Kick-off: large-format flatbed laser cutter

We are a print-service group that builds its own finishing machines. Our depots print flags, banners and display sheet on 3.2 m printers and cut them by hand. They need a flatbed CO2 laser cutter with an exhaust that travels with the cutting head, and a free-standing console. We will build 40 a year.

What it must do
- Cut an area of 3.2 x 3.2 m, in material up to 50 mm thick, with up to 310 kg spread on the table. Cloth must lie flat without clips.
- Move at 2 m/s on both axes, reached within 0.25 m. Contours true to 0.5 mm.
- Use the sealed 250 W source we stock: 900 x 160 x 160 mm, 32 kg, 48 V, 75 A, water-cooled.

Where it stands
- Floor space 6.5 x 4.8 m including the console, headroom 3.2 m, 15 to 35 °C.
- It comes in through a door 2.5 m square and is put together inside. At most 2,200 kg without material.
- Supply 400 V three-phase and neutral, 16 A, at most 7.5 kW. Chiller, fan and filter stand outside; the smoke duct is 250 mm, with 20 mbar of suction.

People
- There is no fence. Moving parts must stop before they reach a hand lying on the work, and must not crush anyone standing alongside. The beam must be shut in as far as the head.
- Our own fitters clean the optics and must not have to realign them afterwards.

Money and means
- Build cost EUR 80,000, without the outside units. Dedicated tooling EUR 50,000 in all.
- Our trade is sheet metal, welding and general machining. The press brake folds 3 m; the mill takes 1 m.

**Design reasoning**

**What has to move, and what can stay still**

A moving table would sweep at least 6.4 m. With its frame ends that passes 6.5 m, the longer side of my floor. So the table stands still and a bridge travels 3,210 mm along it, with the head travelling 3,250 mm across.

The source could ride on the bridge, which would need only a short beam path. I estimate the bridge at 130 kg: the beam is 14.5 kg/m x 3.84 m = 56 kg, and hood, rail, wings, drive and head make up the rest. Another 32 kg makes 162 kg. With 2,700 N of braking force that stops from 2 m/s in 162 x 2² / (2 x 2,700) = 0.12 m, against 0.10 m without it. I need that distance for people's safety, so the source lies in the rear of the base and four mirrors bring the beam to the lens. The price is a path that changes by 6.46 m between corners. A 2x expander holds the beam together, but the spot must be measured in all four corners.

**Driving a 3.8 m bridge without skewing it**

One motor with a cross shaft is cheaper. But 8 m/s² (2 m/s in 0.25 m) takes 130 x 8 = 1,040 N, or 520 N a side. Through a 25 mm shaft 3.8 m long that twists the far pulley by about 0.4 mm, nearly all of my 0.5 mm. So each side has its own 750 W servo, 5:1 gearbox and 32 mm steel-cord belt on a 32-tooth pulley. Each gives 7.2 N m x 5 x 0.96 / 0.0255 m = 1,355 N peak. At 2 m/s the motors turn at 3,750 rpm, above their rated 3,000 but below their limit of 5,000, so the torque left there needs a test. The gearbox bearings take 4,000 N of radial load; two belt strands at 1,350 N make 2,700 N.

The head weighs about 7 kg and needs 56 N. Its 400 W servo gives 1.27 x 3 x 0.96 / 0.0255 = 143 N continuously. The lens rides on a Tr8 x 2 screw, which locks itself when the power goes.

The bridge beam is a two-cell aluminium extrusion, 160 x 160 mm overall, with a step behind for the energy chain. With hood and rail it sags 0.38 mm between legs 3,540 mm apart; the head adds 0.05 mm. The table is levelled to the head, which takes out the constant part.

Aluminium on a steel frame grows: from 15 to 35 °C the difference is 11.5e-6 x 3,646 x 20 = 0.84 mm. The left leg is solid and locates the bridge. The right one is thinned to a 4 mm web, 65.5 mm high, which bends by that much at 3 x 69,000 x 4 x 0.84 / 65.5² = 162 MPa. 6061-T6 yields near 275 MPa.

**Frame, deck and table**

A fully welded frame is stiffest but doesn't pass the door. I weld two side frames from tube, each with a top beam, sill and six posts, and bolt six cross members and two end bars between them. Shims take up the welding error, and pins fix the result. The rail seats are ground after welding. At 3.54 m they are too long for our mill, so this must go to a grinding shop.

The rails lie under the deck, out of the cuttings. The bridge reaches down through two slots a side, with a hollow strip between them covering the rail.

The hardest-loaded cross member carries about 870 N of the 310 kg and sags 5 x 870 x 3,519³ / (384 x 210,000 x 6.0e6) = 0.4 mm. Forty-eight jacks on the cross members carry eight bearer frames, and twelve gratings lie on those.

**Smoke**

Suction below holds the cloth flat. Spread over 10.8 m² it would be weak, so the table has four zones 834 mm wide, each with its own flap. Only the zone being cut need be open. The zones meet in a duct with a 250 mm outlet.

At the head, a dragged hose would lie on the cloth. I hang a stretch hose from a hollow boom instead. From the boom's collar at 2,672 mm to the pipe on the head at 1,250 mm it spans 1.42 m at its shortest and 3.05 m in the far corner. A lower boom would make that ratio worse, so I use the headroom and take the top to 2,827 mm.

**Hands on the table**

Light curtains run along the bridge, front and rear, between wings at its ends. Curtain, controller and drive take 20 ms, or 40 mm at 2 m/s. I allow 105 mm for braking, a little over the 0.10 m worked out above, so the bridge stops in 145 mm. The curtains lead the head by 165 mm and the screw heads behind the hood by 193 mm. A wing that meets a person stays behind, slides up to 180 mm and trips a switch.

The lowest ray runs 7 mm above the table. For thick sheet a key switch blanks up to five rays, one at a time, and each only when the sheet reaches it.

The beam runs in tubes, a bellows, a riser and a duct inside the hood, then in a sleeve down to the lens. Each mirror comes out of the back of its cap without its aiming screws being touched. Hatches and service doors have safety switches.

**Making forty a year**

The tooling budget rules out moulds and casting patterns for so many different pieces. Brackets, plates and cladding are laser-cut and folded; frame members are sawn tube; mirror blocks and motor plates are milled from plate, with their holes square to the faces. Profiles longer than the 3 m brake are extruded: bridge beam, hood, beam screen, inner strip, middle strip and beam channel. With the chain's gutter, which is shorter, that makes seven dies. The front cover is folded in halves, welded and ground flush. The bridge beam is too long for the mill, so its rail lies on the bare extruded face against pins. EN 12020-2 lets it bow by about 2 mm, so a closer limit must be agreed with the supplier.

Rails, servos, gearboxes, belts, optics, switchgear and gratings are bought. Motor, signal, safety and earth cables and the air tube reach the bridge through an energy chain on the right, since the beam takes the left. They fill 49.3 of its 50 mm, so a further line means a wider chain.

Assembly goes from side frames to end bars, electrical plates and cross members; the duct is hung on the fourth of these before the last two go in. Source and troughs follow. Then come the Y drives, bridge, head, boom and most of the cladding, and last the table and console. Legs, saddles and beam are dowelled as a marked set.

**Against the brief**

- Cut area: met, 3,250 x 3,210 mm.
- Thickness: met in clearance. The raised nozzle is 66 mm above the table and works 6 mm above the surface, so 60 mm fits under it. With five rays blanked the next runs at 57 mm, which sets the limit. Whether the 63.5 mm lens cuts through 50 mm is to be tested; if not, it needs a lens of longer focal length, set higher by the difference so that the nozzle's tip keeps its clearance.
- 310 kg: met in the cross members, at 0.4 mm sag and 870 x 3,519 / (8 x 75,000) = 5 of 235 MPa. Bearers and gratings, which also take the suction, are still to be worked out. Flat cloth: to be tested, above all at the front, far from the duct.
- 2 m/s in 0.25 m: to be tested at 3,750 rpm. The force needed is 1,040 of 2,700 N.
- 0.5 mm contours: not met yet. Belt stretch and the beam's rail face are to be tested, and heat alone takes more than 0.5 mm: from 15 to 35 °C the beam grows 23e-6 x 3,250 x 20 = 1.5 mm, and the belt's pitch with it. The control must correct its scale by temperature, which isn't in the model yet.
- Source: fits, on three points in the rear bay.
- Floor: met, 5.72 x 4.31 m with the wings pushed out at both ends. Headroom: met, 2,827 mm.
- 15 to 35 °C: met in the right leg, at 162 of 275 MPa.
- Door: met; the boom is the widest piece, 2.4 m across.
- Mass: 1,900 kg by estimate; to be weighed.
- Power: source 3.6, servos 1.9 and controls 0.24 kW make 5.7 kW, leaving 1.8 kW for losses. One phase carries up to (1,200 + 750 + 240) / 230 = 9.5 of 16 A before losses. To be measured.
- Smoke duct: met, 250 mm. How the 20 mbar serve table and hose together needs a test.
- Hand on the work: to be tested, with 165 - 145 = 20 mm in hand at the front and 193 - 145 = 48 mm at the rear. The lowest ray runs at 7 mm because fingers laid flat would pass under one at 17 mm. The rays lie 10 mm apart, so at most 10 mm stays open above any work. A slim finger is little thicker than that, so the test must include one. Ripples in cloth may cause false stops, and glossy sheet may mirror a ray past a lifted hand; both need a test. The hood ends at 1,145 mm and the hose pipe at 1,250 mm, so rays that ended at 1,069 mm would miss a hand held above them. The curtains therefore reach 1,259 mm and the wings 1,264 mm. In the far rear corners the hose must pass above the top ray, or it stops the bridge; that needs a test too. Braking at 2,700 / 130 = 21 m/s² throws a wing forward off its sprung ball, which holds about 110 N, if it weighs more than 110 / 21 = 5.2 kg with its curtains. In steel the shell alone would weigh 6 kg. In aluminium it weighs 2.1 kg, the cut-out plate behind it 2.0 kg, and curtains and small parts 0.7 kg, which makes 4.8 kg by estimate; to be weighed, and the ball's hold measured, as it rests partly on friction.
- Person alongside: to be tested. The wing slides up to 9 mm before its switch trips. Switch, controller and drive then take up to 30 ms, or 60 mm, and braking takes 105 mm. That makes 9 + 60 + 105 = 174 of the wing's 180 mm; a stroke of 140 mm would be 34 mm short. The tightest place is beside the boom. ISO 13854 asks 500 mm for a body, and the boom's post stands that far from the passing wing; 280 mm further in, it would leave only 220 mm.
- Shut-in beam: met in the layout; the lips round the moving tubes need a leak test.
- Cleaning without realigning: to be tested. Each mirror goes back onto the lip of its cap, and the lens comes out in its own drawer. But 0.01 mm of dirt on a lip would shift the beam by 2 x 0.01 / 28 x 6,460 = 4.6 mm between corners, so the lips must be wiped too. Reaching the mirror under the left carriage is to be tested.
- Cost and tooling: not costed; quotes must show EUR 80,000 and 50,000 before release. Seven dies, no moulds, sawn and laser-cut steel and catalogue drives serve them.

The machine can't be released before curtains and wings have passed their tests, as both protect people.

design.py (build123d, millimetres) builds the pieces and their assembly, and ends with product, the parts list, where each made piece names the folder of its shop programs. Its other words: bodies: what moves as one, the first standing still; joins: how the copies of a body hold; joints: a tree, each at 0 in the pose drawn; stops: copies that meet at the end of a range; couples: gears, screws, belts and cables; followers: pushed along until they touch; cables: drawn only; order: each copy with the way it comes from, and how far; show: about six seconds of the product at work; slings: cloth or cord fast to two bodies; bends: pressed aside as the other moves; carries: the load of its use; yearly: how many are made in a year; spec: the ratings, loads, sizes and flows of such a product; drives: what moves each axis; tools: tool points with their payload; tolerances: datums, sizes and fits that matter, by piece. Part 1 of 7:

FILE: design.py
"""Large-format flatbed CO2 laser cutter with travelling exhaust and console.

x runs along the bridge, y from the white front end to the rear, z up from the floor.
side is -1 on the left and 1 on the right; end is -1 at the front and 1 at the rear.
"""

import math
from collections import defaultdict, namedtuple
from contextlib import contextmanager

from build123d import *


X, Y, Z = Vector(1, 0, 0), Vector(0, 1, 0), Vector(0, 0, 1)
SIDES = {-1: "left", 1: "right"}
ENDS = {-1: "front", 1: "rear"}
PITCH = {3: 0.5, 4: 0.7, 5: 0.8, 6: 1, 8: 1.25, 10: 1.5, 12: 1.75, 20: 2.5}  # ISO metric coarse
CLEAR = {3: 3.4, 4: 4.5, 5: 5.5, 6: 6.6, 8: 9, 10: 11, 12: 13.5}  # ISO 273 medium
WIDE_M4 = 5.5  # under an M4 button head, for the scatter of long sheets and weldments
WIDE_M5 = 6.8  # under an M5 button head, in rows about 3 m long
CAP_HEAD = {3: (5.5, 2.5), 4: (7, 3), 5: (8.5, 4), 6: (10, 5), 8: (13, 6), 10: (16, 8), 12: (18, 10)}  # ISO 4762: head, key
BUTTON_HEAD = {4: (7.6, 2.5), 5: (9.5, 3), 6: (10.5, 4), 8: (14, 5)}  # ISO 7380: head, key
PIN_D, PIN_L = 6, 16  # ISO 2338 dowels
WASHER_M8 = (8.4, 16, 1.6)  # ISO 7089

# ---- Body
DECK = 800  # deck and table above the floor
HALF_WIDTH = 2056
HALF_LENGTH = 1912
SKIRT = 93  # lower edge of the cladding
LEAN = 8  # the sides lean in toward the floor
NOSE_R = 70
HEEL_R = 18
GAP = 1  # seam between covers
COVER_T = 2
PANEL_T = 1.5
CAP_W = 205
CHEEK_Y = 1800  # the corner caps begin here
HATCH_Y = 1443
BAND_Z = 682  # lower edge of the white band
BAND_LIP = 30
PANEL_TOP = 672
PANEL_PITCH = 1200
PANEL_L = 1194
PANEL_Y = (-PANEL_PITCH, 0, PANEL_PITCH)
PANEL_TAB_Y = (-450, 450)
PANEL_TAB_Z = 80
PANEL_PEG_X, PANEL_PEG, PANEL_SLOT = 2021, (6, 6.5), (20, 8)  # each panel hangs on two hooks
PANEL_PEG_Y = (-515, 515)
HOOK_Y, HOOK_Z = [y + v for y in PANEL_Y for v in PANEL_PEG_Y], (615, 645)
TRIM_H, TRIM_T = 126, 3
INNER_SLOT = (1720, 1797)
OUTER_SLOT = (1912, 1938)
SLOT_END = 1830
RISER_SLOT_END = -1720  # leaves a finger's room (ISO 13854) before the riser with the buffers squeezed
MIDDLE_STRIP_H, STRIP_WALL = 28, 3
LOCK_Y, LOCK_Z, LOCK_D, LOCK_FLATS = 1775, 735, 16, 14
LOCK_TONGUE, LOCK_CATCH, LOCK_SPACER = (42, 14, 2), (18, 12, 5), (16.2, 22, 2.2)
DOOR_X, DOOR_Z, DOOR_LAP = (200, 1650), (470, 715), (10, 30, 12)  # the openings at the rear; overlap at the sides, below and above
DOOR_KEEPER_X, DOOR_KEEPER_Z, DOOR_LOCK_INSET, DOOR_SWITCH_Z = (-500, 500), 455, (16, 13), 540
GUARD_SWITCH, GUARD_SWITCH_HOLES, GUARD_SWITCH_GAP = (36, 20, 13), (-11, 11), 4  # coded magnetic switch and its actuator
DOOR_SWITCH_X, HATCH_SWITCH_X = (DOOR_X[0] - 16, DOOR_X[0] + 13), 2023
STOP_BUTTON_X, STOP_BUTTON_Z, STOP_BUTTON_HOLE = 1935, 622, 22.3  # IEC 60947-5-1 panel hole
VENT_X, VENT_Y, VENT, VENT_PITCH, VENTS = (-790, 790), 1760, (8, 50), 22, 5
DECK_ANGLE, DECK_ANGLE_L = (60, 40, 4), 1560
PLINTH_Z, PLINTH_T, PLINTH_SCREW_Z = (4, 134), 4, 120

# ---- Table
ZONE = 834  # width of one exhaust zone
ZONE_X = [(k - 1.5) * ZONE for k in range(4)]
TABLE_X = 2 * ZONE
TABLE_FRONT, TABLE_REAR = -1690, 1556
TABLE_Y = (TABLE_FRONT + TABLE_REAR) / 2
TABLE_L = TABLE_REAR - TABLE_FRONT
SECTION = TABLE_L / 3
GRID_T, GRID_BAR, GRID_STRIP, GRID_COUNT = 25, 3, 1, (8, 54)  # strips on edge: bearing bars along y, thin strips across
BEARER, BEARER_WALL, BEARER_Y = (20, 40), 2, (2, 1614)  # one frame in each trough; y from the table's middle
RUNG_Y = [BEARER_Y[0] + BEARER[0] / 2, *[k * SECTION / 4 for k in range(1, 6)], BEARER_Y[1] - BEARER[0] / 2]  # one lies under each joint of the grids
BEARER_X = 388
BEARER_Z = DECK - GRID_T - BEARER[1]
FLAG_T, FLAG_SMALL = 0.5, 0.78
FLAG_X, FLAG_Y, SMALL_FLAG_AT = (-430, 295, 1020), -800, (-1092, -1435)

# ---- Frame
FRAME_X, FRAME_W = 1823, 100
FRAME_IN, FRAME_OUT = FRAME_X - FRAME_W / 2, FRAME_X + FRAME_W / 2
TOP_BEAM_Y, TOP_BEAM_Z, TOP_BEAM_WALL = (-1740, 1840), (540, 700), 8
SILL_Y, SILL_Z, SILL_WALL = 1754, (100, 180), 5
SEAT_L, SEAT_W, SEAT_STOCK, SEAT_T = 3540, 80, 15, 14.5
SEAT_TOP = TOP_BEAM_Z[1] + SEAT_T
JOINT_T, SHIM_T = 12, 1.5  # bolted end plates; each shim is chosen from 0.5 to 3 to suit its cross member
CROSS_PITCH = 770
REAR_CROSS_Y = 1700
CROSS_Y = [TABLE_Y + k * CROSS_PITCH for k in range(-2, 3)] + [REAR_CROSS_Y]
CROSS_W, CROSS_Z, CROSS_WALL = 80, (440, 600), 4
CROSS_BOLT_Y, CROSS_BOLT_Z = (-25, 25), (415, 625)
DOWEL_D, DOWEL_L = 8, 20
END_BAR, END_BAR_WALL = 80, 5
END_BAR_Y = SILL_Y + JOINT_T + END_BAR / 2
END_BOLT_X, END_BOLT_Z = (-25, 25), 150
PLINTH_Y = END_BAR_Y + END_BAR / 2
END_PLINTH_X = (-1700, -850, 0, 850, 1700)
COVER_FOOT_X, CAP_FOOT_X, COVER_FOOT_Y = (150, 1300), 1830, END_BAR_Y + 14
FORK_W, KEEPER = 10, (8, 4)  # the feet of the covers slide under a washer on this spacer
HATCH_KEEPER, KEEPER_WASHER = (8, 2.4), (20, 1.2)  # hatches and doors drop behind one on this
FOOT_Y, FOOT_PLATE, FOOT_PLATE_T, FOOT_M = (-1680, -560, 560, 1680), 80, 20, 20
BRACKET_Y, BRACKET_W, BRACKET_T = sorted(HOOK_Y + [-HATCH_Y, HATCH_Y]), 50, 5
BRACKET_X, BRACKET_Z = 2006, 545
BRACKET_HOLE_Y, BRACKET_HOLE_Z, STRAP_Z = (-13, 13), 665, 630
HATCH_KEEPER_Y = [y + BRACKET_HOLE_Y[1] for y in BRACKET_Y[-2:]]
BAY_Y = {"power": (1, TABLE_Y + 1.5 * CROSS_PITCH), "drive": (1, 298), "air": (-1, 298)}
BAY_Z, BAY_PLATE, BAY_T = 360, (620, 450), 5
BAY_HOLES = [(u, v) for u in (-280, 280) for v in (-210, 210)]
FRAME_EARTH_AT, COVER_EARTH_AT, PANEL_EARTH_X, BRIDGE_EARTH_AT = (1400, 630), (1640, 330), 45, (1750, 945)

# ---- Exhaust
TROUGH_T, TROUGH_LIP = 2, 16
TROUGH_H = DECK - GRID_T - 3 - CROSS_Z[1]
TROUGH_HOLE_X, TROUGH_HOLE_Y = (-BEARER_X, BEARER_X), 20  # the table's jacks stand here, over the cross members
JACK_Y = (TROUGH_HOLE_Y, CROSS_PITCH - TROUGH_HOLE_Y, 2 * CROSS_PITCH - TROUGH_HOLE_Y)
TROUGH_HOLES = [(x, y) for x in TROUGH_HOLE_X for y in JACK_Y]
TABLE_JACK_H, TABLE_JACK_PIN = BEARER_Z - CROSS_Z[1] - TROUGH_T, 8
WALL_SCREW_Z, WALL_SCREW_Y, END_SCREW_X = 748, (200, 1400), (-250, 250)
OUTLET_Y = 1.5 * CROSS_PITCH
SPIGOT_D, SPIGOT_WALL, SPIGOT_L = 160, 2, 150
FLANGE_D, FLANGE_T = 215, 5
FLANGE_HOLES = [(x, y) for x in (-67, 67) for y in (-67, 67)]
DUCT_Y, DUCT_L, DUCT_W, DUCT_H, DUCT_T = TABLE_Y + OUTLET_Y, 2780, 290, 280, 2
DUCT_TOP = CROSS_Z[1] - SPIGOT_L
PIPE_X, PIPE_Z, PIPE_D, PIPE_END = 700, 305, 250, 1945
FLAP_Z, FLAP_D, FLAP_T, FLAP_SHAFT, FLAP_SCREW_Y = 522, 152, 1.5, 10, (-40, 40)
ACTUATOR_Y, ACTUATOR_HOLES, ACTUATOR_BRACKET_T = 98, [(-45, -28), (45, -28)], 4
POT_L = 100
SCREEN_T, SCREEN_SLOT, SCREEN_PITCH, SCREEN_SLOTS = 1.5, 8, 12, 12
DUCT_END_T, DUCT_DOOR, DUCT_DOOR_HOLES = 4, (220, 210), [(u, v) for u in (-125, 125) for v in (-120, 120)]
HANGER_X, HANGER_T, HANGER_BOLTS = (-ZONE, ZONE), 5, [(32, 470), (32, 540)]
PIPE_SADDLE, PIPE_SADDLE_Z, PIPE_SADDLE_BOLT_X = (220, 8), (115, 230), (-70, 70)
HOSE_INLET = (1250, 240)  # where the smoke from the boom enters the duct

# ---- Guides: size 20 and size 12 profile rails
Rail = namedtuple("Rail", "length width height waist pitch holes screw bore head sink top gap block_w block_l bolts deep")
RAIL = Rail(3460, 20, 17.5, 14.6, 60, 58, 5, 6, 9.5, 8.5, 30, 4.6, 44, 77.5, (36, 32), 6)
Z_RAIL = Rail(120, 12, 8, 10, 25, 5, 3, 3.5, 6, 4.5, 13, 3, 27, 45.4, (20, 20), 3.5)
DATUM_PINS, DATUM_PROUD = [(k - 4.5) * 360 for k in range(10)], 3.5  # the left rail and the bridge's are pushed against these
DATUM_OFFSET = (RAIL.width + PIN_D) / 2
STOP_W, STOP_Y, STOP_H, STOP_BOLT_X = 60, (-15, 10), {"Y": DECK - MIDDLE_STRIP_H - SEAT_TOP, "X": 50}, (-15, 15)
BUFFER_D, BUFFER_L, BUFFER_Z, BUFFER_STUD = 30, 20, 35, 20  # everything has room for a squeeze of half its length
END_SWITCH, END_SWITCH_HOLES, END_SWITCH_SINK = (40, 14, 26), (-13, 13), 8  # carriage and head plate pass over it
SWITCH_LEAD = {"Y": 140, "X": 60}  # it trips so far before the buffer; from 2 m/s the axes brake in 105 and 30
SWITCH_D, SWITCH_L, SWITCH_NUT_T, SWITCH_GAP = 8, 30, 4, 1  # barrel switches on wings and focus slide
OVERTRAVEL = 5

# ---- Belt drives: HTD 5M belts; servos with 80 and 60 flanges
TOOTH_PITCH, TEETH = 5, 32
PULLEY_R = TEETH * TOOTH_PITCH / (2 * math.pi)
BELT_BACK, BELT_LAND, BELT_TOOTH = 1.17, 0.57, 2
Drive = namedtuple("Drive", "size watts torque ratio box_l pilot circle bolt shaft key motor_l motor_pilot motor_circle motor_shaft belt span kg radial")
DRIVES = {"Y": Drive(80, 750, 2.4, 5, 104, 60, 70, 6, 20, 6, 135, 70, 90, 19, 32, 3600, (2.9, 2.9), 4000),
          "X": Drive(60, 400, 1.27, 3, 76, 40, 52, 5, 14, 5, 120, 50, 70, 14, 25, 3830, (1.2, 1.4), 1500)}
DRIVE_PLATE_T, PILOT_PLAY, PULLEY_GAP, PULLEY_RIM = 12, 0.04, 2, 2.5
BEARING, END_WASHER = (15, 32, 9), (6.6, 26, 3)  # 6002
LEAD_IN = 0.5
JAW_L, JAW_T, JAW_SCREW = 80, 10, 18
JACK_BLOCK, JACK_BOLT, JACK_GAP = (20, 40, 16), (-13, 13), 18
JACK_REACH = JACK_GAP + JACK_BLOCK[0] / 2

# ---- Y axis
Y_TRAVEL = 3210
Y_RAIL_Y = 70
CARRIAGE_Z, CARRIAGE_T = SEAT_TOP + RAIL.top, 15
CARRIAGE_Y, CARRIAGE_IN, CARRIAGE_OUT, BLOCK_Y = (1565, 1785), 1712, 1847, (1605, 1745)
BELT_PLATE_IN, BELT_PLATE_Y = 1872, (1555, 1735)  # the props of the middle strip stand between it and the carriage
PROP_X, PROP_Y = 33, [k * 583 for k in range(-2, 3)]  # from the rail's middle
Y_BUFFER_REACH = (Y_TRAVEL + CARRIAGE_Y[1] - CARRIAGE_Y[0]) / 2 + OVERTRAVEL  # from the rail's middle
Y_STOP_Y = [Y_RAIL_Y + end * (Y_BUFFER_REACH + BUFFER_L + STOP_Y[1]) for end in ENDS]
Y_SWITCH_X, Y_SWITCH_Y = -32, [end * (Y_BUFFER_REACH - SWITCH_LEAD["Y"]) for end in ENDS]  # from the rail's middle
PACKER_T, CLAMP_Y = 6, 1595
Y_MOTOR_Y = -DRIVES["Y"].span / 2
Y_BELT_X = FRAME_OUT + DRIVE_PLATE_T + PULLEY_GAP + PULLEY_RIM + DRIVES["Y"].belt / 2
Y_BELT_Z = CARRIAGE_Z - PACKER_T - BELT_BACK - PULLEY_R
Y_MOTOR_BOLTS = [(u, v) for u in (80, 140) for v in (-82, -40)]
Y_IDLER_BOLTS, Y_IDLER_FRONT = [(-35, -72), (12, -72)], -60
GUARD_Y, GUARD_W, GUARD_SCREW_Y = (-42, 58), 53, (12, 28)  # over each Y pulley and idler, from its axis
GUARD_RISE, Y_MOTOR_EDGE = 29, 46  # the plates' upper edges above the axis
Chain = namedtuple("Chain", "width height side bar radius runs")
CHAINS, CHAIN_PITCH = {"Y": Chain(60, 35, 5, 5, 55, (1660, 70)), "X": Chain(36, 19, 3, 2, 48, (1020, 651))}, 30  # both carry their upper run
CHAIN_HOLES, CHAIN_BRACKET_T, CHAIN_PLAY = [(-12, 0), (-26, 0)], 4, 0.2
Y_CHAIN_X, Y_CHAIN_Y = 1960, 100
GUTTER_Y, GUTTER, GUTTER_SCREW_X = (40, 1800), (70, 30, 2), 1916
Y_CHAIN_END = Y_CHAIN_Y + CHAINS["Y"].runs[0] - CHAINS["Y"].runs[1]
Y_ARM_Y, Y_ARM_HOLES, Y_ARM_Z = Y_CHAIN_END - 19, (-12, 12), 770
GRIP_Y, GRIP_Z, GRIP_SCREWS, GRIP_TIE = (1716, 1785), (785, 830), [(1727, 809), (1727, 822)], (1779, 815)
CABLE_NOTCH = (1738, 868)  # in the end plates

# ---- Bridge, at the rear end of its travel
BEAM_Y, BEAM_Z, BEAM_X = 1625, 890, 1919  # front face, underside, ends
BEAM_W, BEAM_H, BEAM_STEP, BEAM_WALL = 160, 160, (95, 75), 4
BEAM_FRONT, BEAM_ROOF, BEAM_BACK, BEAM_BED = 9, 11, 8, 6  # the walls that take threads
BEAM_TOP = BEAM_Z + BEAM_H
BEAM_PORTS = [(10, 10), (150, 10), (150, 65), (85, 150)]
LEG_X, LEG, LEG_BOLT_Y, LEG_PIN_Y = 1770, (40, 150), (-38, 38), (-60, 60)
LEG_WEB, LEG_FLANGE = 4, 25  # the right leg gives sideways as the beam warms
LEG_Y = BEAM_Y + BEAM_W / 2
SADDLE_X, SADDLE_T, SADDLE_BOLT_X, SADDLE_PIN_X, SADDLE_HOLE_Y = (-25, 130), 15, (40, 115), 78, (-70, 70)  # from the leg
LEG_H = BEAM_Z - SADDLE_T - CARRIAGE_Z - CARRIAGE_T
END_PLATE_T, END_PLATE_BOLT_Y = 12, (1640, 1715)
SPACER_L, SPACER_AT = 90, [(1560, 840), (1560, 990), (1718, 850), (1760, 990)]
WING_GUIDE_X, WING_GUIDE_T, WING_GUIDE_Y, WING_GUIDE_Z = BEAM_X + END_PLATE_T + SPACER_L, 6, (1545, 1790), (818, 1048)
RUNNERS, RUNNER_D, RUNNER_FLANGE = [(1580, 862), (1580, 1031), (1760, 905), (1765, 968)], 13.8, (24, 4)
WING_STROKE = 180  # either way; the bridge stops within it
WING_Y, WING_Z, WING_RETURN, WING_T = (1270, 1995), (804, 1264), 65, 2
WING_PLATE_X, WING_PLATE_T, WING_PLATE_INSET = WING_GUIDE_X + WING_GUIDE_T + RUNNER_FLANGE[1], 5, (3, 16)
WING_PLATE_GAPS = [((1323, 1942), (1050, 1270)), ((1330, 1420), (885, 1010))]  # cut out, so that braking doesn't throw the wing off its ball
WING_STUDS = [(y, z) for y in (1310, 1955) for z in (835, 1233)]
WING_SLOTS = [(y, z, 2 * WING_STROKE + RUNNER_D) for y, z in RUNNERS] + [(1480, 965, 90)]
DETENT_AT, DETENT_D, WING_SWITCH_AT = (1670, 945), 7, (1600, 925)  # the wing breaks away at about 110 N
DETENT_STRIP, DETENT_SCREW_Y = (410, 16, 1), (-195, 195)
PLUNGER_D, PLUNGER_L, PLUNGER_BALL, PLUNGER_STROKE, PLUNGER_GAP = 16, 24, 10, 3.5, 0.5
BARRIER, BARRIER_WINDOW = (15, 458, 28), 452  # its lowest ray runs 7 above the table, its highest above the hose pipe
BARRIER_PITCH, BARRIER_BLANKED = 10, 5  # from ray to ray; so many of the lowest can be blanked, one by one, to let a thick sheet pass
BARRIER_Y, BARRIER_Z, BARRIER_HOLES = (WING_Y[0] + 11, WING_Y[1] - 11), 1033, (-200, 200)
SENSOR_BOX, SENSOR_BOX_AT, SENSOR_BOX_FEET = (24, 90, 14), (1640, 832), [(0, -54), (0, 54)]
HOOD_X, HOOD_Y, HOOD_TOP, HOOD_T = 2000, 1516, 1145, 3
HOOD_CREST_Y, HOOD_EAVE_Z = 1660, 1085
HOOD_SEAM_X = -1500  # left of it the hood lifts off over the last two mirrors
HOOD_HATCH_SCREW_X, HOOD_SCREW_X, HOOD_SCREW_Z = (-1880, -1620), (-1400, -760, -120, 520, 1160, 1800), 930
HOOD_SWITCH_Z = 990
APRON_Z, APRON_SCREW_X, APRON_SCREW_Z = (1020, 1100), (-1420, -400, 400, 1420), 1083
STAY_X, STAY_SCREW_Z, GUSSET_X = (-1815, 1790), (930, 990), (-800, 740)
BEAM_TAB_X, BEAM_TAB, BEAM_TAB_Z, BEAM_TAB_SCREWS = (-480, 900), (40, 55), 875, [(-10, 922), (10, 922)]
X_TRAVEL = 3250
X_RAIL_Z, X_STOP_Z = 1032, 950
X_BELT_Y, X_MOTOR_X = 1672, 1965
X_BELT_Z = BEAM_TOP + DRIVE_PLATE_T + PULLEY_GAP + PULLEY_RIM + DRIVES["X"].belt / 2
X_IDLER_X = X_MOTOR_X - DRIVES["X"].span
X_MOTOR_BOLTS = [(u, v) for u in (-105, -65) for v in (-12, 12)]
X_IDLER_BOLTS, X_IDLER_BACK = [(45, 0), (80, 0)], 100
X_CHAIN_Y, X_CHAIN_END = 1752, CHAINS["X"].runs[0] - CHAINS["X"].runs[1]

# ---- Beam path
# The beam is shut in all the way: tubes to the first mirror, a bellows in a channel along Y, the riser, a duct in the hood along X, neck and sleeve
MIRROR_REACH, MIRROR_BLOCK, MIRROR_BORE, APERTURE = 33, 48, 22, 24
BEAM_LINE_X, LOW_BEAM_Z, HIGH_BEAM_Z, FEED_Y = -1742, CARRIAGE_Z - MIRROR_REACH, 1109, 1795
MIRROR_D, MIRROR_T, MIRROR_SEAL, MIRROR_LIP = 30, 3, (24, 2.5), (26, 1)
MIRROR_FACE, MIRROR_CAP_BACK, MIRROR_HOLDER_T = -3, 5, 2  # along the normal, from the mirror's face
MIRROR_HOLDER_SCREWS = [(0, -20), (0, 20)]
MIRROR_BOLTS = [(u, v) for u in (-17, 17) for v in (-17, 17)]
TILT_SCREWS, TILT_PITCH, TILT_L, TILT_SPRINGS = [(28, 0), (-19, -18), (-19, 18)], 0.25, 12, (3.2, 8, 5)
BELLOWS_D, BELLOWS_FOLD, BELLOWS_FOLDS, BELLOWS_PLATE, BELLOWS_CUFF = 54, 15, 30, 2, 4
BELLOWS_SCREWS = [(-19.5, 28), (19.5, 28)]
CHANNEL_Y, CHANNEL_W, CHANNEL_Z, CHANNEL_T = (-1600, 1745), 56, (-52, 22), 2  # z from the beam
CHANNEL_SCREW_Y, CHANNEL_SCREW_Z = [k * 530 - 1500 for k in range(7)], 668
BEAM_SCREEN_Y, BEAM_SCREEN_Z, BEAM_SCREEN_T, BEAM_SCREEN_FLANGE = 1577.5, 1046, 2.5, 20
LIP_Z, LIP_T = (1048, 1058), 1
RISER_FLANGE_T, BEAM_TUBE = 4, (30, 3)
SOURCE_Y, CRADLE_X, CRADLE_W, CRADLE_T = 1735, (-1720, 830), 240, 10
CRADLE_BOLTS = [(ZONE_X[k] + side * BEARER_X, REAR_CROSS_Y - SOURCE_Y + v) for k, side in ((0, -1), (1, -1), (2, -1), (2, 1)) for v in (-TROUGH_HOLE_Y, TROUGH_HOLE_Y)]
CRADLE_TOP = CROSS_Z[1] + CRADLE_T
SOURCE_X, SOURCE, SOURCE_FEET, SOURCE_LIFT = -1380, (900, 160, 160), [(100, -95), (100, 95), (800, 95)], 15
SHUTTER_X, COMBINER_X, OPTIC_FEET = -1500, -1605, [(0, -47), (0, 47)]  # the pointer joins behind the shutter, and shows while that is shut
FEED_BRACKET_BOLTS = [(32, -18), (32, 18)]
SUPPLY_X, SUPPLY, SUPPLY_FEET = 470, (440, 210, 84), [(u, v) for u in (-230, 230) for v in (-80, 80)]
SERVICE_X, SERVICE_Z, SERVICE_HOLE = {"Mains inlet": 1550, "Main switch": 1400, "Water coupling": -1000, "Air coupling": -1150}, 330, 50
SERVICE_SCREWS = [(u, v) for u in (-30, 30) for v in (-30, 30)]

# ---- Head; x and y from the lens axis, with the focus slide at the top
HEAD_X, LENS_Y = 350, 1550
Z_TRAVEL, Z_RESERVE = 60, 4  # down to the focus on the table, and on below it
HEAD_PLATE_W, HEAD_PLATE_T, HEAD_PLATE_Z = 180, 8, (BEAM_Z, 1102)
HEAD_BACK = BEAM_Y - RAIL.top - LENS_Y
HEAD_FACE = HEAD_BACK - HEAD_PLATE_T
HEAD_BLOCK_X = (-51, 51)
X_BUFFER_REACH = (X_TRAVEL + HEAD_PLATE_W) / 2 + OVERTRAVEL
X_STOP_X, X_SWITCH_AT = X_BUFFER_REACH + BUFFER_L + STOP_Y[1], (X_BUFFER_REACH - SWITCH_LEAD["X"], BEAM_Z + 10)
SHELF_TOP, SHELF_T, SHELF_W, SHELF_SCREW_X = 1032, 10, 60, (-22, 22)
MOTOR_SEAT_TOP, MOTOR_SEAT_X, MOTOR_SEAT_SCREW_X = 987, (31, 79), (42, 68)
HOME_SWITCH_AT = (-20, 998)
Z_RAIL_Z, Z_BLOCK_Z, Z_PIN_X = 960, 995, 10
Z_PIN_Z = Z_BLOCK_Z - Z_RAIL.block_l / 2 - Z_TRAVEL - Z_RESERVE - 2
SLIDE_BACK, SLIDE_T, SLIDE_TOP = HEAD_FACE - Z_RAIL.top, 5, SHELF_TOP - SHELF_T - 2
SLIDE_FACE = SLIDE_BACK - SLIDE_T
Z_MOTOR_X, Z_MOTOR_BOLTS = 55, [(u, v) for u in (-15.5, 15.5) for v in (-15.5, 15.5)]  # NEMA 17
NUT_Z, NUT_BLOCK_T, NUT_BOLTS, NUT_BLOCK_BOLT_X = 960, 12, [(8, 0), (-8, 0), (0, 8), (0, -8)], (-9, 9)
HOLDER_W, HOLDER_FRONT, HOLDER_Z = 50, -22, (892, 948)
HOLDER_BOLTS = [(x, z) for x in (-19, 19) for z in (910, 938)]
DRAWER_Z, DRAWER_T, DRAWER_BACK, DRAWER_SCREW, DRAWER_PLAY = 918, 10, 15.5, (19, -16), 0.1
DRAWER_GRIP, DRAWER_CORNER, DRAWER_KEY, DRAWER_BORE = 21, 14, (4, 5), 22
DRAWER_SEAL, DRAWER_GROOVE = (24, 1.5), (24.4, 28.8, 1.1)  # O-ring, stretched into its groove and squeezed by a fifth; it keeps the assist air in
BACK_FOCUS, LENS_D, LENS_T = 61.9, 28, 3  # of the 63.5 lens, from its flat underside
LENS_Z = DECK + Z_TRAVEL + BACK_FOCUS
NECK_D, NECK_Z, SLEEVE_BOTTOM = 24, (934, SLIDE_TOP), 952
NOZZLE_M, NOZZLE_THREAD, NOZZLE_L = 20, 10, 26
SUCTION_Y, SUCTION_R, SUCTION_H, SUCTION_TOP, SUCTION_SCREW_X = -78, (36, 26), 22, 10, (-19, 19)
STUB_D, STUB_TOP, HOSE_D, HOSE_PIPE_Z = 40, 1030, 50, (955, 1250)
HOSE_POST_X, HOSE_POST_Z, HOSE_POST_T, HOSE_SCREW_Z = (-62, 26), (960, 1230), 6, (1130, 1200)
HOSE_POST_Y = SUCTION_Y + HOSE_D / 2
HOSE_ARM_H, HOSE_ARM_T, HOSE_ARM_BOLT_X, HOSE_ARM_BOLT_Z = 48, 10, -78, (968, 1000)
SENSOR_AT, SENSOR_Z, SENSOR_BOLTS = (-66, 8), 925, [(-78, 943), (-54, 943)]
HEAD_CABLE_WAYS, CABLE_DROP = [(76, 998), (-44, 988)], (24, 13)  # the cables come down between the guide blocks
AIR_LOOP_X, AIR_LOOP_Y = -82, (-16, -56)  # the air tube's loop under the hose arm opens as the focus slide goes down
LEAD_HOLE, FLOOR_HOLE = 16, 40  # for grommets
BELT_BLOCK_BOLT_X, X_ARM_BOLT_Y, X_ARM_T = (-28, 28), (72, 86), 2
HEAD_BOARD, HEAD_BOARD_Z, HEAD_SENSOR_TERMINAL = (100, 60), 945, 30
BOARD_T, BOARD_INSET, TERMINAL_INSET, STANDOFF_L = 1.6, 5, 9, 6

# ---- Boom, in the plane y = TABLE_Y
BOOM_W, BOOM_T, BOOM_DEPTH = 100, 3, 160
BOOM_X, BOOM_Z = 2623, 700  # middle of the post's top; a body has room between post and wing (ISO 13854)
BOOM_KNEE_Z, BOOM_KNEE_R = (1686, 1597), (200, 90)  # outside, inside
BOOM_CREST_X, BOOM_CREST_R = (792, 805), (200, 100)
BOOM_TIP_X, BOOM_TIP_Z = 500, (2827, 2727)
BOOM_ARM, BOOM_BASE, BOOM_BASE_T = (100, 80, 5), (280, 240), 8
BOOM_BOLTS = [(x, y) for x in (-25, 25) for y in (-90, 90)]
BOOM_TOE, BOOM_SMOKE_X, BOOM_END_T, BOOM_VENT_Y, BOOM_LEAD_Y, VENT_L = 100, -40, 4, 15, -30, 60
COLLAR_D, COLLAR_H, COLLAR_BOLT_R = 100, 55, 38
CUFF_D, CUFF_L, BOOM_PAD_T = 56, 45, 5
CAMERA_X, CAMERA_BOLT_X, CAMERA_LEAD_X = 690, (-50, 20), 675

# ---- Console; x and y from the middle of its base, or of the desk for what is on the desk
CONSOLE_AT = (2972, -1560)
BASE, BASE_T, BASE_FOOT, BASE_FOOT_INSET = (830, 510), 15, 10, (45, 16)
BASE_TOP = BASE_FOOT + BASE_T
COLUMN, COLUMN_LEAN, COLUMN_FOOT_T = (155, 420), 14, 6
COLUMN_BOLTS = [(x, y) for x in (-50, 50) for y in (-170, 170)]
DESK, DESK_X, DESK_Z, DESK_R, DESK_FLOOR_T = (840, 590), 268, (975, 1050), 15, 3
DESK_TAB, DESK_TAB_HOLE = (30, 30, 4), 18
DESK_TABS = [(x, end) for x in (-300, 300) for end in ENDS]
DESK_BUTTON, KEYPAD_AT, KEYBOARD_AT, MONITOR_AT = (-285, 20), (-298, -110), (110, -100), (0, 160)
DESK_CONTROLS = {"Key switch": (-230, 20), "Reset button": (-190, 20), "Emission lamp": (-150, 20)}
DESK_HOLE, GROMMET_AT = 24, (0, 270)
MONITOR, MONITOR_Z, MONITOR_TILT = (560, 335), 310, 12
COMPUTER, COMPUTER_AT, COMPUTER_FEET = (200, 150, 45), (220, 0), [(u, v) for u in (-110, 110) for v in (-60, 60)]

# ---- Switchgear; u, v from the middle of each mounting plate
HAT_RAIL_L, HAT_RAIL_AT, HAT_RAIL_HOLES = 400, [(-80, 85), (-80, -115)], (-190, 190)  # EN 60715, 35 x 7.5
DUCT_AT, DUCT_HOLES = {"power": (-80, -30), "drive": (-60, -140)}, (-170, 170)
FILTER, FILTER_AT, FILTER_FEET = (80, 200, 70), (210, 0), [(0, -110), (0, 110)]
SWITCHGEAR = {"Breaker": ((72, 85, 70), [42]), "Contactor": ((45, 78, 88), [-20, -70]), "Safety relay": ((45, 100, 114), [-122]), "Control supply": ((60, 125, 113), [-190])}
EARTH_AT = (100, -150)
BAY_COVER, BAY_POST_L, BAY_POSTS, BAY_SEAL = (584, 340), 180, [(u, v) for u in (-277, 277) for v in (-155, 155)], (8, 3)
FAN_AT, FAN_CUTOUT, FAN_DEPTH = {"Filter fan": (200, 60), "Outlet filter": (-200, 60)}, 92, 30
ENTRY_AT, ENTRY, ENTRY_T, ENTRY_HOLES = (200, -142), (108, 38), 8, [(-64, 0), (64, 0)]
TERMINALS, TERMINAL_ROW = 24, (148.8, 56, 48)
SERVO_DRIVE, SERVO_DRIVE_U, SERVO_DRIVE_V, SERVO_DRIVE_FEET = (60, 160, 130), (-240, -165, -90), 40, [(0, -88), (0, 88)]
STEPPER_DRIVE, STEPPER_DRIVE_AT, STEPPER_DRIVE_FEET = (34, 118, 76), (-15, 40), [(0, -66), (0, 66)]
CONTROL_BOARD, CONTROL_BOARD_AT, CONTROL_PITCH, CONTROL_ROW, CONTROL_PLUGS = (244, 110), (150, 40), 24, 48, 9
AIR_SET, AIR_FEET = {"Filter regulator": (-180, 30), "Air valve": (-40, 30), "Flow switch": (150, 30)}, [(-35, 0), (35, 0)]


# ======== Modelling helpers

def tan(degrees):
    return math.tan(math.radians(degrees))


def cos(degrees):
    return math.cos(math.radians(degrees))


def mid(span):
    return (span[0] + span[1]) / 2


def long(span):
    return span[1] - span[0]


def both(size, middle=0):
    return (middle - size / 2, middle + size / 2)


def side_x(z):
    """The leaning side of the body at height z."""
    return HALF_WIDTH - (DECK - z) * tan(LEAN)


def leaning(side):
    """The outward normal of the body's side."""
    return Vector(side * cos(LEAN), 0, -cos(90 - LEAN))


def at(x=0, y=0, z=0, up=Z, along=None):
    """A place whose own z points up that way, and whose own x lies along the other."""
    return Location(Plane((x, y, z), x_dir=along or (X if abs(up.X) < 0.9 else Y), z_dir=up))


def circle_of(d, count, start=45):
    return [(d / 2 * cos(start + 360 * k / count), d / 2 * cos(start + 360 * k / count - 90)) for k in range(count)]


def level(points, z):
    return [(x, y, z) for x, y in points]


def block(xs, ys, zs, mode=Mode.ADD):
    with Locations((min(xs), min(ys), min(zs))):
        Box(abs(long(xs)), abs(long(ys)), abs(long(zs)), align=Align.MIN, mode=mode)


def boss(points, d, length, way=Z, mode=Mode.ADD):
    with Locations(*[at(*point, up=way) for point in points]):
        Cylinder(d / 2, length, align=(Align.CENTER, Align.CENTER, Align.MIN), mode=mode)


def hole(points, d, depth, way=Z):
    """Plain holes, or threads through a wall at their major diameter."""
    boss(points, d, depth, way, Mode.SUBTRACT)


def blind_thread(points, m, depth, way=Z, pitch=None):
    hole(points, m, depth, way)
    hole(points, m - (pitch or PITCH[m]), depth + 2 * (pitch or PITCH[m]), way)


def dowel_hole(points, way=Z):
    """Blind and reamed; it ends in the drill's point."""
    depth = PIN_L / 2 + 2
    hole(points, PIN_D, depth, way)
    with Locations(*[at(*(Vector(point) + way * depth), up=way) for point in points]):
        Cone(PIN_D / 2, 0, 0.3 * PIN_D, align=(Align.CENTER, Align.CENTER, Align.MIN), mode=Mode.SUBTRACT)


def outline(*corners):
    """A flat face through corners (u, v), or (u, v, r) where the corner is rounded."""
    with BuildSketch() as face:
        Polygon(*[corner[:2] for corner in corners], align=None)
        for u, v, *r in corners:
            if any(r):
                fillet(face.vertices().sort_by_distance((u, v, 0))[0], r[0])
    return face.sketch


def rounded(us, vs, r=0):
    return outline((us[0], vs[0], r), (us[1], vs[0], r), (us[1], vs[1], r), (us[0], vs[1], r))


def slot(u, v, length, width, angle=0):
    with BuildSketch() as face:
        with Locations((u, v)):
            SlotOverall(length, width, rotation=angle)
    return face.sketch


def hexagon(across):
    with BuildSketch() as face:
        RegularPolygon(across / 2, 6, major_radius=False)
    return face.sketch


def lock_section(play=0):
    """The barrel of a cam lock, with its two flats."""
    with BuildSketch() as face:
        Circle((LOCK_D + play) / 2)
        Rectangle(2 * LOCK_D, LOCK_FLATS + play, mode=Mode.INTERSECT)
    return face.sketch


def fork(u, v):
    """A slot, open below, that drops over a keeper at (u, v)."""
    width = HATCH_KEEPER[0] + 1
    return slot(u, v + HATCH_KEEPER[0] / 2 - 20, 40, width, 90)


def strip(t, r, *path):
    """The section of a folded sheet: it lies left of the path. r is the inside radius, unless a corner (u, v, r) has its own."""
    points = [Vector(*p[:2]) for p in path]
    ways = [(b - a).normalized() for a, b in zip(points, points[1:])]
    near, far = [], []
    for p, given, before, after in zip(points, path, ways[:1] + ways, ways + ways[-1:]):
        inner, turn = (given[2] if len(given) > 2 else r), before.cross(after).Z
        other = p + Z.cross(before + after) * (t / (1 + before.dot(after)))
        radii = (0, 0) if abs(turn) < 1e-6 else (inner + t, inner) if turn > 0 else (inner, inner + t)
        near.append((p.X, p.Y, radii[0]))
        far.append((other.X, other.Y, radii[1]))
    return outline(*near, *far[::-1])


def prism(face, axis, span, mode=Mode.ADD):
    """Extrudes a face drawn in (y, z), (x, z) or (x, y) along "X", "Y" or "Z", over the span."""
    start = min(span)
    plane, way = {"X": (Plane.YZ.offset(start), X), "Y": (Plane.XZ.offset(-start), Y), "Z": (Plane.XY.offset(start), Z)}[axis]
    extrude(plane * face, abs(long(span)), dir=way, mode=mode)


def turned(*profile):
    """Revolves a half section (radius, z) about z."""
    revolve(Plane.XZ * outline(*profile), Axis.Z)


def box_tube(w, h, wall, axis, span):
    """Rectangular hollow section, with corners of twice the wall."""
    prism(rounded(both(w), both(h), 2 * wall), axis, span)
    prism(rounded(both(w - 2 * wall), both(h - 2 * wall), wall), axis, span, Mode.SUBTRACT)


def round_tube(d, wall, length):
    boss([(0, 0, 0)], d, length)
    hole([(0, 0, 0)], d - 2 * wall, length)


def angle_section(w, h, wall):
    return outline((0, 0), (w, 0), (w, wall), (wall, wall), (wall, h), (0, h))


def rail_holes(rail):
    return [(k - (rail.holes - 1) / 2) * rail.pitch for k in range(rail.holes)]


def block_holes(rail):
    """Along the rail, across it."""
    return [(u, v) for u in both(rail.bolts[0]) for v in both(rail.bolts[1])]


def board_holes(size):
    """At the corners, and between the middle plugs of a long board."""
    return [(u, v) for u in (*both(size[0] - 2 * BOARD_INSET), *[CONTROL_PITCH / 2] * (size[0] > 150)) for v in both(size[1] - 2 * BOARD_INSET)]


def jaw_holes(drive):
    return [(u, v) for u in (-JAW_SCREW, JAW_SCREW) for v in both(drive.belt + 11)]


def plinth_spans(side):
    """The left plinth has two gaps; the right one lets the boom's arm through."""
    last = PLINTH_Y + PLINTH_T
    if side < 0:
        return {"front": (-last, -62), "middle": (-28, 821), "rear": (855, last)}
    return {"front": (-last, TABLE_Y - BOOM_W / 2 - GAP), "rear": (TABLE_Y + BOOM_W / 2 + GAP, last)}


def plinth_holes(span):
    return [span[0] + 160, mid(span), span[1] - 160]


def keeper_x():
    return [side * x for side in SIDES for x in (*COVER_FOOT_X, CAP_FOOT_X)]


def switch_pair(seam, hand=1):
    """The middles of a guard switch and of its actuator, end to end across a seam."""
    return [hand * place for place in both(GUARD_SWITCH[0] + GUARD_SWITCH_GAP, seam)]


def wall_screws():
    return [TABLE_Y + end * y for end in ENDS for y in WALL_SCREW_Y]


# ======== Frame

def make_top_beam(side):
    z0, inner, outer = mid(TOP_BEAM_Z), -side * FRAME_W / 2, side * FRAME_W / 2
    jack_y = -Y_MOTOR_Y + Y_IDLER_FRONT - JACK_REACH
    with BuildPart() as beam:
        box_tube(FRAME_W, long(TOP_BEAM_Z), TOP_BEAM_WALL, "Y", TOP_BEAM_Y)
        hole([(inner, y + v, CROSS_BOLT_Z[1] - z0) for y in CROSS_Y for v in CROSS_BOLT_Y], 8, TOP_BEAM_WALL, side * X)
        hole([(inner, y, CROSS_BOLT_Z[1] - z0) for y in CROSS_Y], DOWEL_D, TOP_BEAM_WALL, side * X)
        hole([(inner, y + u, BAY_Z + v - z0) for s, y in BAY_Y.values() if s == side for u, v in BAY_HOLES if v > 0], 5, TOP_BEAM_WALL, side * X)
        hole([(outer, Y_MOTOR_Y + u, Y_BELT_Z + v - z0) for u, v in Y_MOTOR_BOLTS], 8, TOP_BEAM_WALL, -side * X)
        hole([(outer, -Y_MOTOR_Y + u, Y_BELT_Z + v - z0) for u, v in Y_IDLER_BOLTS], 8, TOP_BEAM_WALL, -side * X)
        hole([(outer, jack_y, Y_BELT_Z + Y_IDLER_BOLTS[0][1] + v - z0) for v in JACK_BOLT], 6, TOP_BEAM_WALL, -side * X)
        if side > 0:
            hole([(outer, FRAME_EARTH_AT[0], FRAME_EARTH_AT[1] - z0)], 5, TOP_BEAM_WALL, -X)
        else:
            hole([(inner, y, CHANNEL_SCREW_Z - z0) for y in CHANNEL_SCREW_Y], 5, TOP_BEAM_WALL, -X)
    return beam.part


def make_sill(side):
    z0, h = mid(SILL_Z), long(SILL_Z)
    with BuildPart() as sill:
        box_tube(FRAME_W, h, SILL_WALL, "Y", (-SILL_Y, SILL_Y))
        hole([(0, y, -h / 2) for y in FOOT_Y], FOOT_M + 2, SILL_WALL)
        hole([(-side * FRAME_W / 2, y + u, BAY_Z + v - z0) for s, y in BAY_Y.values() if s == side for u, v in BAY_HOLES if v < 0], 5, SILL_WALL, side * X)
        hole([(side * FRAME_W / 2, y, PLINTH_SCREW_Z - z0) for span in plinth_spans(side).values() for y in plinth_holes(span)], 5, SILL_WALL, -side * X)
        if side > 0:
            for z, d in ((-h / 2, CLEAR[10]), (h / 2 - SILL_WALL, 20)):  # the boom's screws; their heads pass the upper wall
                hole([(x, TABLE_Y + y, z) for x, y in BOOM_BOLTS], d, SILL_WALL)
    return sill.part


def make_post():
    with BuildPart() as post:
        box_tube(FRAME_W, FRAME_W, TOP_BEAM_WALL, "Z", (0, TOP_BEAM_Z[0] - SILL_Z[1]))
        hole([(-FRAME_W / 2, y, CROSS_BOLT_Z[0] - SILL_Z[1]) for y in CROSS_BOLT_Y], 8, TOP_BEAM_WALL, X)
    return post.part


def make_rail_seat():
    """Ground and drilled once the side frame is welded and straightened, and left bare; x points outward."""
    with BuildPart() as seat:
        block(both(SEAT_W), both(SEAT_L), (0, SEAT_T))
        hole([(0, y, 0) for y in rail_holes(RAIL)], RAIL.screw, SEAT_T)
        hole([(-DATUM_OFFSET, y, 0) for y in DATUM_PINS], PIN_D, SEAT_T)
        hole([(x, y - Y_RAIL_Y, 0) for x in STOP_BOLT_X for y in Y_STOP_Y] + [(PROP_X, y, 0) for y in PROP_Y], 6, SEAT_T)
        hole([(Y_SWITCH_X, y + v, 0) for y in Y_SWITCH_Y for v in END_SWITCH_HOLES], 4, SEAT_T)
    return seat.part


def make_sill_plate():
    with BuildPart() as plate:
        prism(rounded(both(FRAME_W), both(long(SILL_Z)), 2 * SILL_WALL), "Z", (0, JOINT_T))
        hole([(x, END_BOLT_Z - mid(SILL_Z), 0) for x in END_BOLT_X], 10, JOINT_T)
    return plate.part


def make_foot_plate():
    with BuildPart() as plate:
        block(both(FOOT_PLATE), both(FOOT_PLATE), (0, FOOT_PLATE_T))
        hole([(0, 0, 0)], FOOT_M, FOOT_PLATE_T)
    return plate.part


def make_strip_bracket():
    """Reaches round the belt and the energy chain to the white band."""
    reach = BRACKET_X - FRAME_OUT
    with BuildPart() as bracket:
        prism(strip(BRACKET_T, 6, (0, 55), (0, 0), (reach, 0), (reach, BAND_Z - 4 - BRACKET_Z)), "Y", both(BRACKET_W))
        hole([(reach, y, z - BRACKET_Z) for y in BRACKET_HOLE_Y for z in (BRACKET_HOLE_Z, STRAP_Z)], 5, BRACKET_T, -X)
        hole([(GUTTER_SCREW_X - FRAME_OUT, 0, 0)], 5, BRACKET_T)
    return bracket.part


def make_panel_hook():
    """The band's lip drops in behind it; a side panel lies on its shoulder, over the peg. x from the bracket, z from the shoulder."""
    (low, high), (near, far), peg = [z - PANEL_TOP + PANEL_T for z in HOOK_Z], both(PANEL_PEG[0], PANEL_PEG_X - BRACKET_X), PANEL_PEG[1]
    with BuildPart() as hook:
        prism(outline((0, low), (near, low, 3), (far + 4, -15, 3), (far + 4, 0), (far, 0), (far, peg, 2), (near, peg, 2), (near, 0), (near - 4, 0), (near - 4, high, 2), (0, high)), "Y", both(BRACKET_T))
    return hook.part


def make_cross_tube():
    with BuildPart() as tube:
        box_tube(CROSS_W, long(CROSS_Z), CROSS_WALL, "X", both(2 * (FRAME_IN - SHIM_T - JOINT_T)))
        hole([(x + u, y, long(CROSS_Z) / 2) for x in ZONE_X for u in TROUGH_HOLE_X for y in both(2 * TROUGH_HOLE_Y)], 8, CROSS_WALL, -Z)
        hole([(x + u, CROSS_W / 2, z - mid(CROSS_Z)) for x in HANGER_X for u, z in HANGER_BOLTS], 8, CROSS_WALL, -Y)
    return tube.part


def make_cross_plate(t=JOINT_T, dowel=DOWEL_D):
    """The dowel's hole is reamed through plate and top beam together, once the frame is bolted square."""
    heights = both(long(CROSS_BOLT_Z))
    with BuildPart() as plate:
        prism(rounded(both(FRAME_W), both(long(CROSS_BOLT_Z) + 40), 6), "Z", (0, t))
        hole([(u, v, 0) for u in CROSS_BOLT_Y for v in heights], CLEAR[8], t)
        hole([(0, heights[1], 0)], dowel, t)
    return plate.part


def make_cross_shim():
    return make_cross_plate(SHIM_T, CLEAR[10])


def make_end_bar():
    z0 = mid(SILL_Z)
    with BuildPart() as bar:
        box_tube(END_BAR, long(SILL_Z), END_BAR_WALL, "X", both(2 * FRAME_OUT))
        for y, d in ((-END_BAR / 2, CLEAR[10]), (END_BAR / 2 - END_BAR_WALL, 20)):  # the screws' heads pass the outer wall
            hole([(side * FRAME_X + x, y, END_BOLT_Z - z0) for side in SIDES for x in END_BOLT_X], d, END_BAR_WALL, Y)
        hole([(x, END_BAR / 2, PLINTH_SCREW_Z - z0) for x in END_PLINTH_X], 5, END_BAR_WALL, -Y)
        hole([(x, COVER_FOOT_Y - END_BAR_Y, long(SILL_Z) / 2) for x in keeper_x()], 5, END_BAR_WALL, -Z)
        hole([(PIPE_X + x, -END_BAR / 2, 0) for x in PIPE_SADDLE_BOLT_X], 8, END_BAR_WALL, Y)
    return bar.part


# ======== Exhaust and table

def make_trough():
    """Half of one zone; the open ends of two meet over the middle cross member"""
    half, length, r = ZONE / 2, TABLE_L / 2, 2
    clear = r + TROUGH_T
    with BuildPart() as trough:
        prism(strip(TROUGH_T, r, (TROUGH_LIP - half, TROUGH_H), (-half, TROUGH_H), (-half, 0), (half, 0), (half, TROUGH_H), (half - TROUGH_LIP, TROUGH_H)), "Y", (0, length - clear))
        prism(strip(TROUGH_T, r, (length - 50, 0), (length, 0), (length, TROUGH_H)), "X", both(ZONE - 2 * clear - 2))
        hole([(0, OUTLET_Y, 0)], SPIGOT_D - 2 * SPIGOT_WALL, TROUGH_T)
        hole([(x, OUTLET_Y + y, 0) for x, y in FLANGE_HOLES], CLEAR[5], TROUGH_T)
        hole(level(TROUGH_HOLES, 0), CLEAR[10], TROUGH_T)
        hole([(-half, y, WALL_SCREW_Z - CROSS_Z[1]) for y in WALL_SCREW_Y], WIDE_M4, ZONE, X)
        hole([(x, length, WALL_SCREW_Z - CROSS_Z[1]) for x in END_SCREW_X], WIDE_M4, TROUGH_T, -Y)
    return trough.part


def make_duct():
    """Floor and rear wall; the lid brings the front wall."""
    half = DUCT_W / 2
    with BuildPart() as duct:
        prism(strip(DUCT_T, 6, (-half, 0), (half, 0), (half, DUCT_H)), "X", both(DUCT_L))
        hole([(PIPE_X, half, PIPE_Z - (DUCT_TOP - DUCT_T - DUCT_H))], PIPE_D - 4, DUCT_T, -Y)
    return duct.part


def make_duct_lid():
    half = DUCT_W / 2
    with BuildPart() as lid:
        prism(strip(DUCT_T, 6, (half, DUCT_T), (-half, DUCT_T), (-half, DUCT_T - DUCT_H)), "X", both(DUCT_L))
        hole([(x, 0, 0) for x in ZONE_X], SPIGOT_D - 2 * SPIGOT_WALL, DUCT_T)
        hole([(HOSE_INLET[0], -half, HOSE_INLET[1] - DUCT_TOP + DUCT_T)], HOSE_D - 4, DUCT_T, Y)
    return lid.part


def make_duct_end():
    """The duct is raked out through its window."""
    with BuildPart() as plate:
        prism(rounded(both(DUCT_W), both(DUCT_H + DUCT_T), 2), "Z", (0, DUCT_END_T))
        prism(rounded(both(DUCT_DOOR[0]), both(DUCT_DOOR[1]), 15), "Z", (0, DUCT_END_T), Mode.SUBTRACT)
        hole(level(DUCT_DOOR_HOLES, 0), 5, DUCT_END_T)
    return plate.part


def make_duct_door():
    with BuildPart() as door:
        prism(rounded(both(DUCT_DOOR[0] + 50), both(DUCT_DOOR[1] + 50), 8), "Z", (0, DUCT_T))
        hole(level(DUCT_DOOR_HOLES, 0), CLEAR[5], DUCT_T)
    return door.part


def make_duct_hanger():
    """From a cross member's rear face to the duct; z from the duct's top."""
    reach, t = DUCT_Y - DUCT_W / 2 - CROSS_Y[3] - CROSS_W / 2, HANGER_T
    low, high = HANGER_BOLTS[0][1] - 20 - DUCT_TOP, HANGER_BOLTS[1][1] + 20 - DUCT_TOP
    with BuildPart() as hanger:
        prism(strip(t, 6, (0, reach), (0, 0), (50, 0)), "Z", (-150, high))
        prism(outline((0, low), (30, low), (reach, -150), (reach, -10), (30, high), (0, high)), "X", (0, 50), Mode.INTERSECT)
        hole([(x, 0, z - DUCT_TOP) for x, z in HANGER_BOLTS], CLEAR[10], t, Y)
    return hanger.part

def make_pipe_saddle():
    """Takes the outlet pipe's weight, and that of the shop's duct, to the end bar; z from the pipe's axis."""
    (width, t), heights = PIPE_SADDLE, [z - PIPE_Z for z in PIPE_SADDLE_Z]
    with BuildPart() as saddle:
        prism(rounded(both(width), heights, 4), "Y", (-t, 0))
        hole([(0, 0, 0)], PIPE_D, t, -Y)
        hole([(x, 0, mid(SILL_Z) - PIPE_Z) for x in PIPE_SADDLE_BOLT_X], CLEAR[10], t, -Y)
    return saddle.part


def make_spigot_screen():
    """Keeps offcuts from the flap and the duct."""
    bore = SPIGOT_D / 2 - SPIGOT_WALL
    with BuildPart() as screen:
        boss([(0, 0, 0)], FLANGE_D, SCREEN_T)
        for k in range(SCREEN_SLOTS):
            x = (k - (SCREEN_SLOTS - 1) / 2) * SCREEN_PITCH
            prism(slot(x, 0, round(2 * math.sqrt(bore ** 2 - x ** 2)) - SCREEN_SLOT, SCREEN_SLOT, 90), "Z", (0, SCREEN_T), Mode.SUBTRACT)
        hole(level(FLANGE_HOLES, 0), CLEAR[5], SCREEN_T)
    return screen.part


def make_outlet_pipe():
    with BuildPart() as pipe:
        round_tube(PIPE_D, 2, PIPE_END - DUCT_Y - DUCT_W / 2)
    return pipe.part


def make_spigot():
    with BuildPart() as spigot:
        round_tube(SPIGOT_D, SPIGOT_WALL, SPIGOT_L - FLANGE_T)
        hole([(0, -SPIGOT_D / 2, FLAP_Z - DUCT_TOP)], FLAP_SHAFT + 0.3, SPIGOT_D, Y)
    return spigot.part


def make_spigot_flange():
    with BuildPart() as flange:
        boss([(0, 0, 0)], FLANGE_D, FLANGE_T)
        hole([(0, 0, 0)], SPIGOT_D - 2 * SPIGOT_WALL, FLANGE_T)
        hole(level(FLANGE_HOLES, 0), 5, FLANGE_T)
    return flange.part


def make_flap():
    with BuildPart() as flap:
        boss([(0, 0, 0)], FLAP_D, FLAP_T)
        hole([(0, y, 0) for y in FLAP_SCREW_Y], CLEAR[4], FLAP_T)
    return flap.part


def make_flap_shaft():
    with BuildPart() as shaft:
        boss([(0, -90, 0)], FLAP_SHAFT, 250, Y)
        hole([(0, y, -FLAP_SHAFT / 2) for y in FLAP_SCREW_Y], 4, FLAP_SHAFT)
    return shaft.part


def make_actuator_bracket():
    rise, t = FLAP_Z - DUCT_TOP, ACTUATOR_BRACKET_T
    with BuildPart() as bracket:
        prism(strip(t, t, (-t, 20), (-t, -rise), (35, -rise)), "X", both(120))
        hole([(0, 0, 0)], FLAP_SHAFT + 4, t, -Y)
        hole([(x, 0, z) for x, z in ACTUATOR_HOLES], 4, t, -Y)
    return bracket.part


def make_pot_wall():
    with BuildPart() as wall:
        round_tube(SPIGOT_D, SPIGOT_WALL, POT_L)
    return wall.part


def make_pot_floor():
    with BuildPart() as floor:
        boss([(0, 0, 0)], SPIGOT_D, DUCT_T)
    return floor.part


def make_bearer():
    with BuildPart() as bearer:
        box_tube(*BEARER, BEARER_WALL, "Y", BEARER_Y)
        hole([(0, y, -BEARER[1] / 2) for y in JACK_Y], TABLE_JACK_PIN + 1, BEARER_WALL)
    return bearer.part


def make_rung():
    with BuildPart() as rung:
        box_tube(*BEARER, BEARER_WALL, "X", both(2 * BEARER_X - BEARER[0]))
    return rung.part
